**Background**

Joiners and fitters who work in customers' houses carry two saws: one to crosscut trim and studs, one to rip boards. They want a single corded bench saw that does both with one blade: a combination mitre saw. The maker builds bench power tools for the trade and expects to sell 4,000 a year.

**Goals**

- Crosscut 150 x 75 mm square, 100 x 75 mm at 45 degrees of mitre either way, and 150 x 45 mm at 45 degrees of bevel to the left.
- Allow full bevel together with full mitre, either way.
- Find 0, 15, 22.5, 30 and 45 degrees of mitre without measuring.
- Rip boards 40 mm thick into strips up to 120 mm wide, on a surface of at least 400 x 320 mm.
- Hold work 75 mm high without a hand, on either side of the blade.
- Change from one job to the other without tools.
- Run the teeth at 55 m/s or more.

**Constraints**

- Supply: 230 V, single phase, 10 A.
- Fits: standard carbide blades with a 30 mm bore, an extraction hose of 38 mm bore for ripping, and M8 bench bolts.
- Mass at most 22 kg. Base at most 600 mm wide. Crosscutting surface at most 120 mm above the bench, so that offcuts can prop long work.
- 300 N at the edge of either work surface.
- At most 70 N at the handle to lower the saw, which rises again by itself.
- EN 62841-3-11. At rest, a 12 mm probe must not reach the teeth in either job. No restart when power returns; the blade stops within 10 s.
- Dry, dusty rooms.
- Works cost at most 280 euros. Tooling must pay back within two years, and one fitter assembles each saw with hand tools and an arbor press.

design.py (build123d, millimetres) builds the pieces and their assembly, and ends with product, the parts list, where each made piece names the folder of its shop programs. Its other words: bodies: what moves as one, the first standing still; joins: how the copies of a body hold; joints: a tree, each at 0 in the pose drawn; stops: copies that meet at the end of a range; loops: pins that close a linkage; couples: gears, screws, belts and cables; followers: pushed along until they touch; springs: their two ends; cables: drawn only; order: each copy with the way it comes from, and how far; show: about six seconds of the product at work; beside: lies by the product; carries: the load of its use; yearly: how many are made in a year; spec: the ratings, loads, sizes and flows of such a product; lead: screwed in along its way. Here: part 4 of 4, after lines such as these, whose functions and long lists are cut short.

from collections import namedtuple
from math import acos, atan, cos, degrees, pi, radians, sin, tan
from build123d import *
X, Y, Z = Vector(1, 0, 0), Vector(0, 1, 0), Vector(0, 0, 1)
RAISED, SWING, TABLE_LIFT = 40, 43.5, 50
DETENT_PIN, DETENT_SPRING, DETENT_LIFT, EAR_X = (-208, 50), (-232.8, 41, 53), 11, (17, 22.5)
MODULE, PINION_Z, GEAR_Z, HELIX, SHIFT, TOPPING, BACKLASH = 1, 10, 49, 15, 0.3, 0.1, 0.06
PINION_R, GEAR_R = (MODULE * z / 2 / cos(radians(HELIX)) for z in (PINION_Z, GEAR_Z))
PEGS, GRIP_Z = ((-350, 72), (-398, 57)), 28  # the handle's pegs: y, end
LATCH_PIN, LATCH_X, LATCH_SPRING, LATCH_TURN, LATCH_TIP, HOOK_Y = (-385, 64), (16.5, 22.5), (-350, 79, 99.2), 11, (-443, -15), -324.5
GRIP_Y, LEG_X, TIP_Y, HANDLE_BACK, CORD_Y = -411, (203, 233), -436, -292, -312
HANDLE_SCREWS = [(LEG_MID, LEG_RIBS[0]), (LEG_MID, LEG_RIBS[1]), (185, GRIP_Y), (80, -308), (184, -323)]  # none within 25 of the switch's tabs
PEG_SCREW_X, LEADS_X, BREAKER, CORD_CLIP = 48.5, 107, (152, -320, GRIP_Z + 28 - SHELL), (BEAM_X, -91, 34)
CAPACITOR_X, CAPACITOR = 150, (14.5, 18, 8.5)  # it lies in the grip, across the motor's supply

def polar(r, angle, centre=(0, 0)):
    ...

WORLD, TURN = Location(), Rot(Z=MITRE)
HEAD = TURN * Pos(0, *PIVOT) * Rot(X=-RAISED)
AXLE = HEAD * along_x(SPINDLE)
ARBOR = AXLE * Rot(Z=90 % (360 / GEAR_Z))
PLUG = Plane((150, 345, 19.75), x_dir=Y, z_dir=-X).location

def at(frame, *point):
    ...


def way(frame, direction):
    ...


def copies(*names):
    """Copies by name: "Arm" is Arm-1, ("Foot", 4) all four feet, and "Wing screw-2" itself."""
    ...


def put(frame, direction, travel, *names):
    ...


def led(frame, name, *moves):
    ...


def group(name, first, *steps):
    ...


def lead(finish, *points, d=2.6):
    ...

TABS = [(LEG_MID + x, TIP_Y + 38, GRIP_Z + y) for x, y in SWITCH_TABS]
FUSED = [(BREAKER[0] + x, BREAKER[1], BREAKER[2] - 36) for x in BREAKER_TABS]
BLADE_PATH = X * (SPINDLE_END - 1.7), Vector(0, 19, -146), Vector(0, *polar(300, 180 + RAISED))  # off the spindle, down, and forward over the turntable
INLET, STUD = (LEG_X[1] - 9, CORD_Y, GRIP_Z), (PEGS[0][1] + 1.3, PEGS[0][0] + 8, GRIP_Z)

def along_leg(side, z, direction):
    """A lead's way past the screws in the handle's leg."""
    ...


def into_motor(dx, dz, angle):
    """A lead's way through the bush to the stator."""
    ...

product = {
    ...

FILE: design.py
    "cables": [
        {"d": 8, "finish": "black rubber", "through": [
            ["frame", at(PLUG, 0, 0, 62), [-1, 0, 0]], ["frame", [30, 345, 15], [-1, 0, 0]], ["frame", [-5, 338, 60], [0, 0, 1]], ["frame", [-5, 290, 95], [0, -1, 0]], ["bevel", at(TURN, 82, 195, 105), way(TURN, Z)], ["bevel", at(TURN, 104, 186, 175), way(TURN, Z)],
            *lead("", ((108, -25, 14), -Y), ((CORD_CLIP[0] + 5.2, *CORD_CLIP[1:]), -Y), ((120, -150, 40), X), ((225, -165, 55), X - Y), ((272, -250, 60), -Y), ((255, CORD_Y, GRIP_Z), -X), (INLET, -X))["through"]]},
        lead("brown plastic", (INLET, -X), ((184, -312, GRIP_Z - 12), -X), (FUSED[0], -X)),
        lead("brown plastic", (FUSED[1], Y), ((160, -306, GRIP_Z - 17), X), ((200, -310, GRIP_Z), X), *along_leg(-1, 10, -Y), (TABS[0], -Y)),
        lead("blue plastic", (INLET, -X), *along_leg(1, 10, -Y), (TABS[1], -Y)),
        *[lead(colour, (tab, Y), *along_leg(side, z, Y), ((200, -312 + side * 3, GRIP_Z + z), -X), ((170, -304, GRIP_Z + z), -X), ((125, -310, GRIP_Z + dz), -X), *into_motor(dx, dz, 208))
          for colour, tab, side, z, dx, dz in (("brown plastic", TABS[2], -1, 3, -1.5, -1.5), ("blue plastic", TABS[3], 1, 3, 1.5, -1.5), ("black plastic", TABS[4], -1, 6.5, 1.5, 1.5))],  # the third closes the brake winding at Stop
        *[lead("black plastic", ((CAPACITOR_X + CAPACITOR[0] / 2, GRIP_Y + side * 6, GRIP_Z), X), ((185, GRIP_Y + side * 10.5, GRIP_Z), X), bend, (tab, X - Z), d=1.6)
          for side, bend, tab in ((-1, ((201, GRIP_Y + 2, GRIP_Z - 3), Y), TABS[2]), (1, ((207, TABS[3][1] - 2, GRIP_Z - 2), X), TABS[3]))],  # the capacitor's leads share the motor's tabs
        lead("green plastic", (INLET, -X), ((175, -308, GRIP_Z - 4), -X), ((135, -308, GRIP_Z - 5), -X), ((95, -326, GRIP_Z - 3), -X - Y), (STUD, -Y)),
        lead("green plastic", (STUD, Y), ((95, -321, GRIP_Z + 3), X + Y), *into_motor(-1.5, 1.5, 195)),
    ],
    "order": [
        {"put": ["Base-1"]}, put(WORLD, -Z, 20, ("Foot", 4)), put(WORLD, -Z, 25, ("Foot screw", 4)), put(WORLD, Z, 10, ("Glide pad", 4)), put(WORLD, Z, 10, "Mitre scale"),
        group("turntable", ["Turntable"], put(TURN, Z, 10, "Kerf insert"), put(TURN, Z, 15, ("Insert screw", 2)), put(TURN, -Z, 10, "Pointer"), put(TURN, -Z, 10, "Pointer screw"), put(TURN, Z, 10, ("Lock nut", 2)), put(TURN, Z, 20, ("Stop screw", 2))),
        put(TURN, Z, 70, "@turntable"), put(TURN, -Z, 45, "Centre screw"), put(TURN, -Z, 15, "Detent spring"), put(TURN, -Z, 40, "Detent lever"), put(TURN, -X, 60, "Detent pin"), put(TURN, X, 15, "Detent nut"),
        group("lock", ["Lock rod"], put(TURN, -Y, 75, "Lock knob")), put(TURN, -Y, 90, "@lock"),
        put(WORLD, Z, 30, "Fence"), put(WORLD, Z, 25, ("Fence screw", 4)), put(WORLD, Z, 25, "Fence strip"), put(WORLD, Y, 15, "Shoulder screw-1", "Wing screw-1"),
        group("bracket", ["Bevel bracket"], put(TURN, -Y, 10, "Lock nut-3"), put(TURN, -Y, 25, "Depth screw"), put(TURN, -X, 15, "Pivot cap"), put(TURN, -X, 150, "Pivot shaft"), put(TURN, X, 130, "Head spring"), put(TURN, X, 70, "Pivot shim")),
        put(TURN, Y, 50, "@bracket"), put(TURN, Y, 45, "Bevel screw"), put(TURN, Y, 25, "Bevel washer"), put(TURN, Y, 50, "Bevel lever"),
        group("motor", ["Motor stator", "Motor rotor"], put(HEAD, -X, 25, "Pinion"), put(HEAD, Y, 10, "Pinion screw")),
        group("main bearing", ["Gear cover"], put(HEAD, -X, 20, "Main bearing outer", "Main bearing inner"), put(HEAD, -X, 10, "Bearing clip"), put(HEAD, -X, 25, "Needle cup", "Needle cage")),
        group("spindle", ["Spindle"], put(ARBOR, X, 10, "Key"), put(HEAD, X, 25, "Gear"), put(HEAD, X, 12, "Gear clip"), put(HEAD, X, 10, "Tail bearing outer", "Tail bearing inner")),
        group("arm", ["Arm"], put(HEAD, X, 75, "@motor"), put(HEAD, -X, 75, ("Motor screw", 4)), put(HEAD, -X, 15, ("Dowel", 2)),
              {**put(HEAD, -X, 60, "@spindle"), "lead": -2 * pi * GEAR_R / tan(radians(HELIX)), "at": at(AXLE, 0, 0, 0)},  # it turns as its teeth slide into mesh
              put(HEAD, -X, 60, "@main bearing"),  # a sleeve and the blade screw draw the inner ring onto the spindle
              *[put(HEAD, -X, 20, *[f"Case {name}-{k}" for k in range(5, 9)]) for name in ("washer", "screw")], put(HEAD, X, 45, "Plunger body", "Plunger pin"),
              put(HEAD, -X, 20, "Release spring"), put(HEAD, -X, 40, "Release lever"), put(HEAD, -X, 25, "Release screw")),
        put(HEAD, X, 115, "@arm"), put(HEAD, X, 25, "Pivot washer"), put(HEAD, X, 25, "Disc spring"), put(HEAD, X, 25, "Pivot nut"),
        put(HEAD, -X, 25, "Up stop"), put(HEAD, -X, 15, "Up buffer"),
        put(WORLD, Y, 50, "Mains plug"), put(HEAD, X, 10, "Earth washer"), put(HEAD, X, 10, "Earth terminal"), put(HEAD, X, 12, "Earth screw"), put(HEAD, X, 15, "Cord clip"), put(HEAD, X, 15, "Clip screw"),
        group("upper handle", ["Upper handle"], put(HEAD, -Z, 45, "Breaker"), put(HEAD, Z, 15, "Breaker nut")),
        led(HEAD, "@upper handle", Z * 3, X * 210), put(HEAD, -Z, 40, "Switch", "Start button", "Stop button"), put(HEAD, -Z, 20, ("Cord bush", 2), "Capacitor"),
        led(HEAD, "Lower handle", Z * -24, X * 210), put(HEAD, -Z, 40, ("Handle screw", len(HANDLE_SCREWS)), ("Peg screw", 2)),
        put(HEAD, X, 145, "Motor housing"), put(HEAD, X, 20, ("Case washer", 4)), put(HEAD, X, 20, ("Case screw", 4)),
        group("front carrier", ["Front carrier"], put(HEAD, X, 10, "Guard link"), put(HEAD, X, 15, "Shoulder screw-2"), put(HEAD, -X, 8, "Front crank nut")),
        group("rear carrier", ["Rear carrier"], put(HEAD, X, 10, "Rear link"), put(HEAD, X, 15, "Shoulder screw-3"), put(HEAD, -X, 8, "Rear crank nut")),
        put(HEAD, -X, 80, "@front carrier"), put(HEAD, -X, 40, "@rear carrier"), put(HEAD, -X, 20, "Link pin"), put(HEAD, -X, 20, "Carrier clip"), put(HEAD, -X, 20, "Inner flange"),
        put(HEAD, -X, 10, "Riving knife"), put(HEAD, -X, 10, ("Knife washer", 2)), put(HEAD, -X, 20, ("Knife screw", 2)), put(HEAD, -X, 65, "Side cover"), put(HEAD, -X, 20, ("Cover washer", 3)), put(HEAD, -X, 30, ("Cover screw", 3)),
        group("table", ["Upper table"], put(HEAD, -Z, 25, ("Table guide", 2)), put(HEAD, -Z, 15, "Blade skirt", "Right skirt"), put(HEAD, -Z, 15, ("Skirt washer", 8)), put(HEAD, -Z, 15, ("Skirt screw", 8))),
        put(HEAD, Z, 180, "@table"), put(HEAD, -Z, 8, ("Guide clip", 2)), put(HEAD, X, 190, "Guide knob-1"), led(HEAD, "Guide knob-2", X * 25, Y * -180),
        put(HEAD, -X, 25, "Top guard left"), put(HEAD, X, 25, "Top guard right"), put(HEAD, X, 30, ("Top guard screw", 3)), put(HEAD, -X, 45, "Top guard pin"), put(HEAD, X, 15, "Top guard washer"), put(HEAD, X, 15, "Top guard nut"),
        put(HEAD, -X, 10, "Side flap-1"), put(HEAD, X, 10, "Side flap-2"), put(HEAD, X, 10, "Flap washer-2"), put(HEAD, X, 55, "Flap pin"), *[put(HEAD, -X, 15, name) for name in ("Flap washer-1", "Top guard washer-2", "Top guard nut-2")],
        led(HEAD, "Blade", *BLADE_PATH), put(HEAD, -X, 30, "Outer flange"), put(HEAD, -X, 45, "Blade screw"),  # from below, as at a blade change: only the two lower guards are off
        group("front guard", ["Front guard"], put(HEAD, X, 10, ("Guard insert", 2))), group("rear guard", ["Rear guard"], put(HEAD, X, 10, "Guard insert-3", "Guard insert-4")),
        put(HEAD, Vector(0, *polar(1, 280)), 100, "@front guard"), put(HEAD, Vector(0, *polar(1, 280)), 100, "@rear guard"), put(HEAD, X, 15, ("Guard screw", 4)),
        group("rip fence", ["Rip fence"], put(HEAD, -Y, 12, "Rip fence cap"), put(HEAD, -Y, 15, "Rip screw-3"), put(HEAD, X, 10, "Rip bracket"), put(HEAD, X, 15, ("Rip screw", 2))),
        put(HEAD, Z, 20, "@rip fence"), put(HEAD, -Z, 45, "Rip bolt"), put(HEAD, Z, 20, "Rip knob"),
        group("clamp screw", ["Clamp screw"], put(WORLD, Z, 20, "Clamp knob")),
        group("clamp", ["Clamp post"], put(WORLD, Z, 65, "Clamp arm"), put(WORLD, Y, 15, "Wing screw-3"), put(WORLD, Z, 80, "@clamp screw"), put(WORLD, -Z, 15, "Clamp foot"), put(WORLD, -Y, 6, "Foot clip")),
        put(WORLD, Z, 35, "@clamp"), put(WORLD, Y, 15, "Wing screw-2"), put(WORLD, X, 350, "Lower cover"),
    ],
    "show": [
        {"move": {"start": 3}, "seconds": 0.3}, {"move": {"start": 0, "release": LATCH_TURN, "motor": -1080}, "seconds": 0.6},
        {"move": {"head": SWING, "motor": -7560}, "seconds": 1.6, "steady": True}, {"move": {"head": 0, "motor": -11016}, "seconds": 1.2, "steady": True},
        {"move": {"release": 0, "detent": DETENT_LIFT, "mitre lock": -360}, "seconds": 0.4}, {"move": {"mitre": -45}, "seconds": 1.2}, {"move": {"mitre": 0, "table": 40}, "seconds": 1.2},
    ],
    "beside": copies("Lower cover"),
    "carries": [{"on": ["Turntable-1"], "newtons": 300}],
    "spec": {"volts": 230, "watts": 2000, "grams": 19500},
}
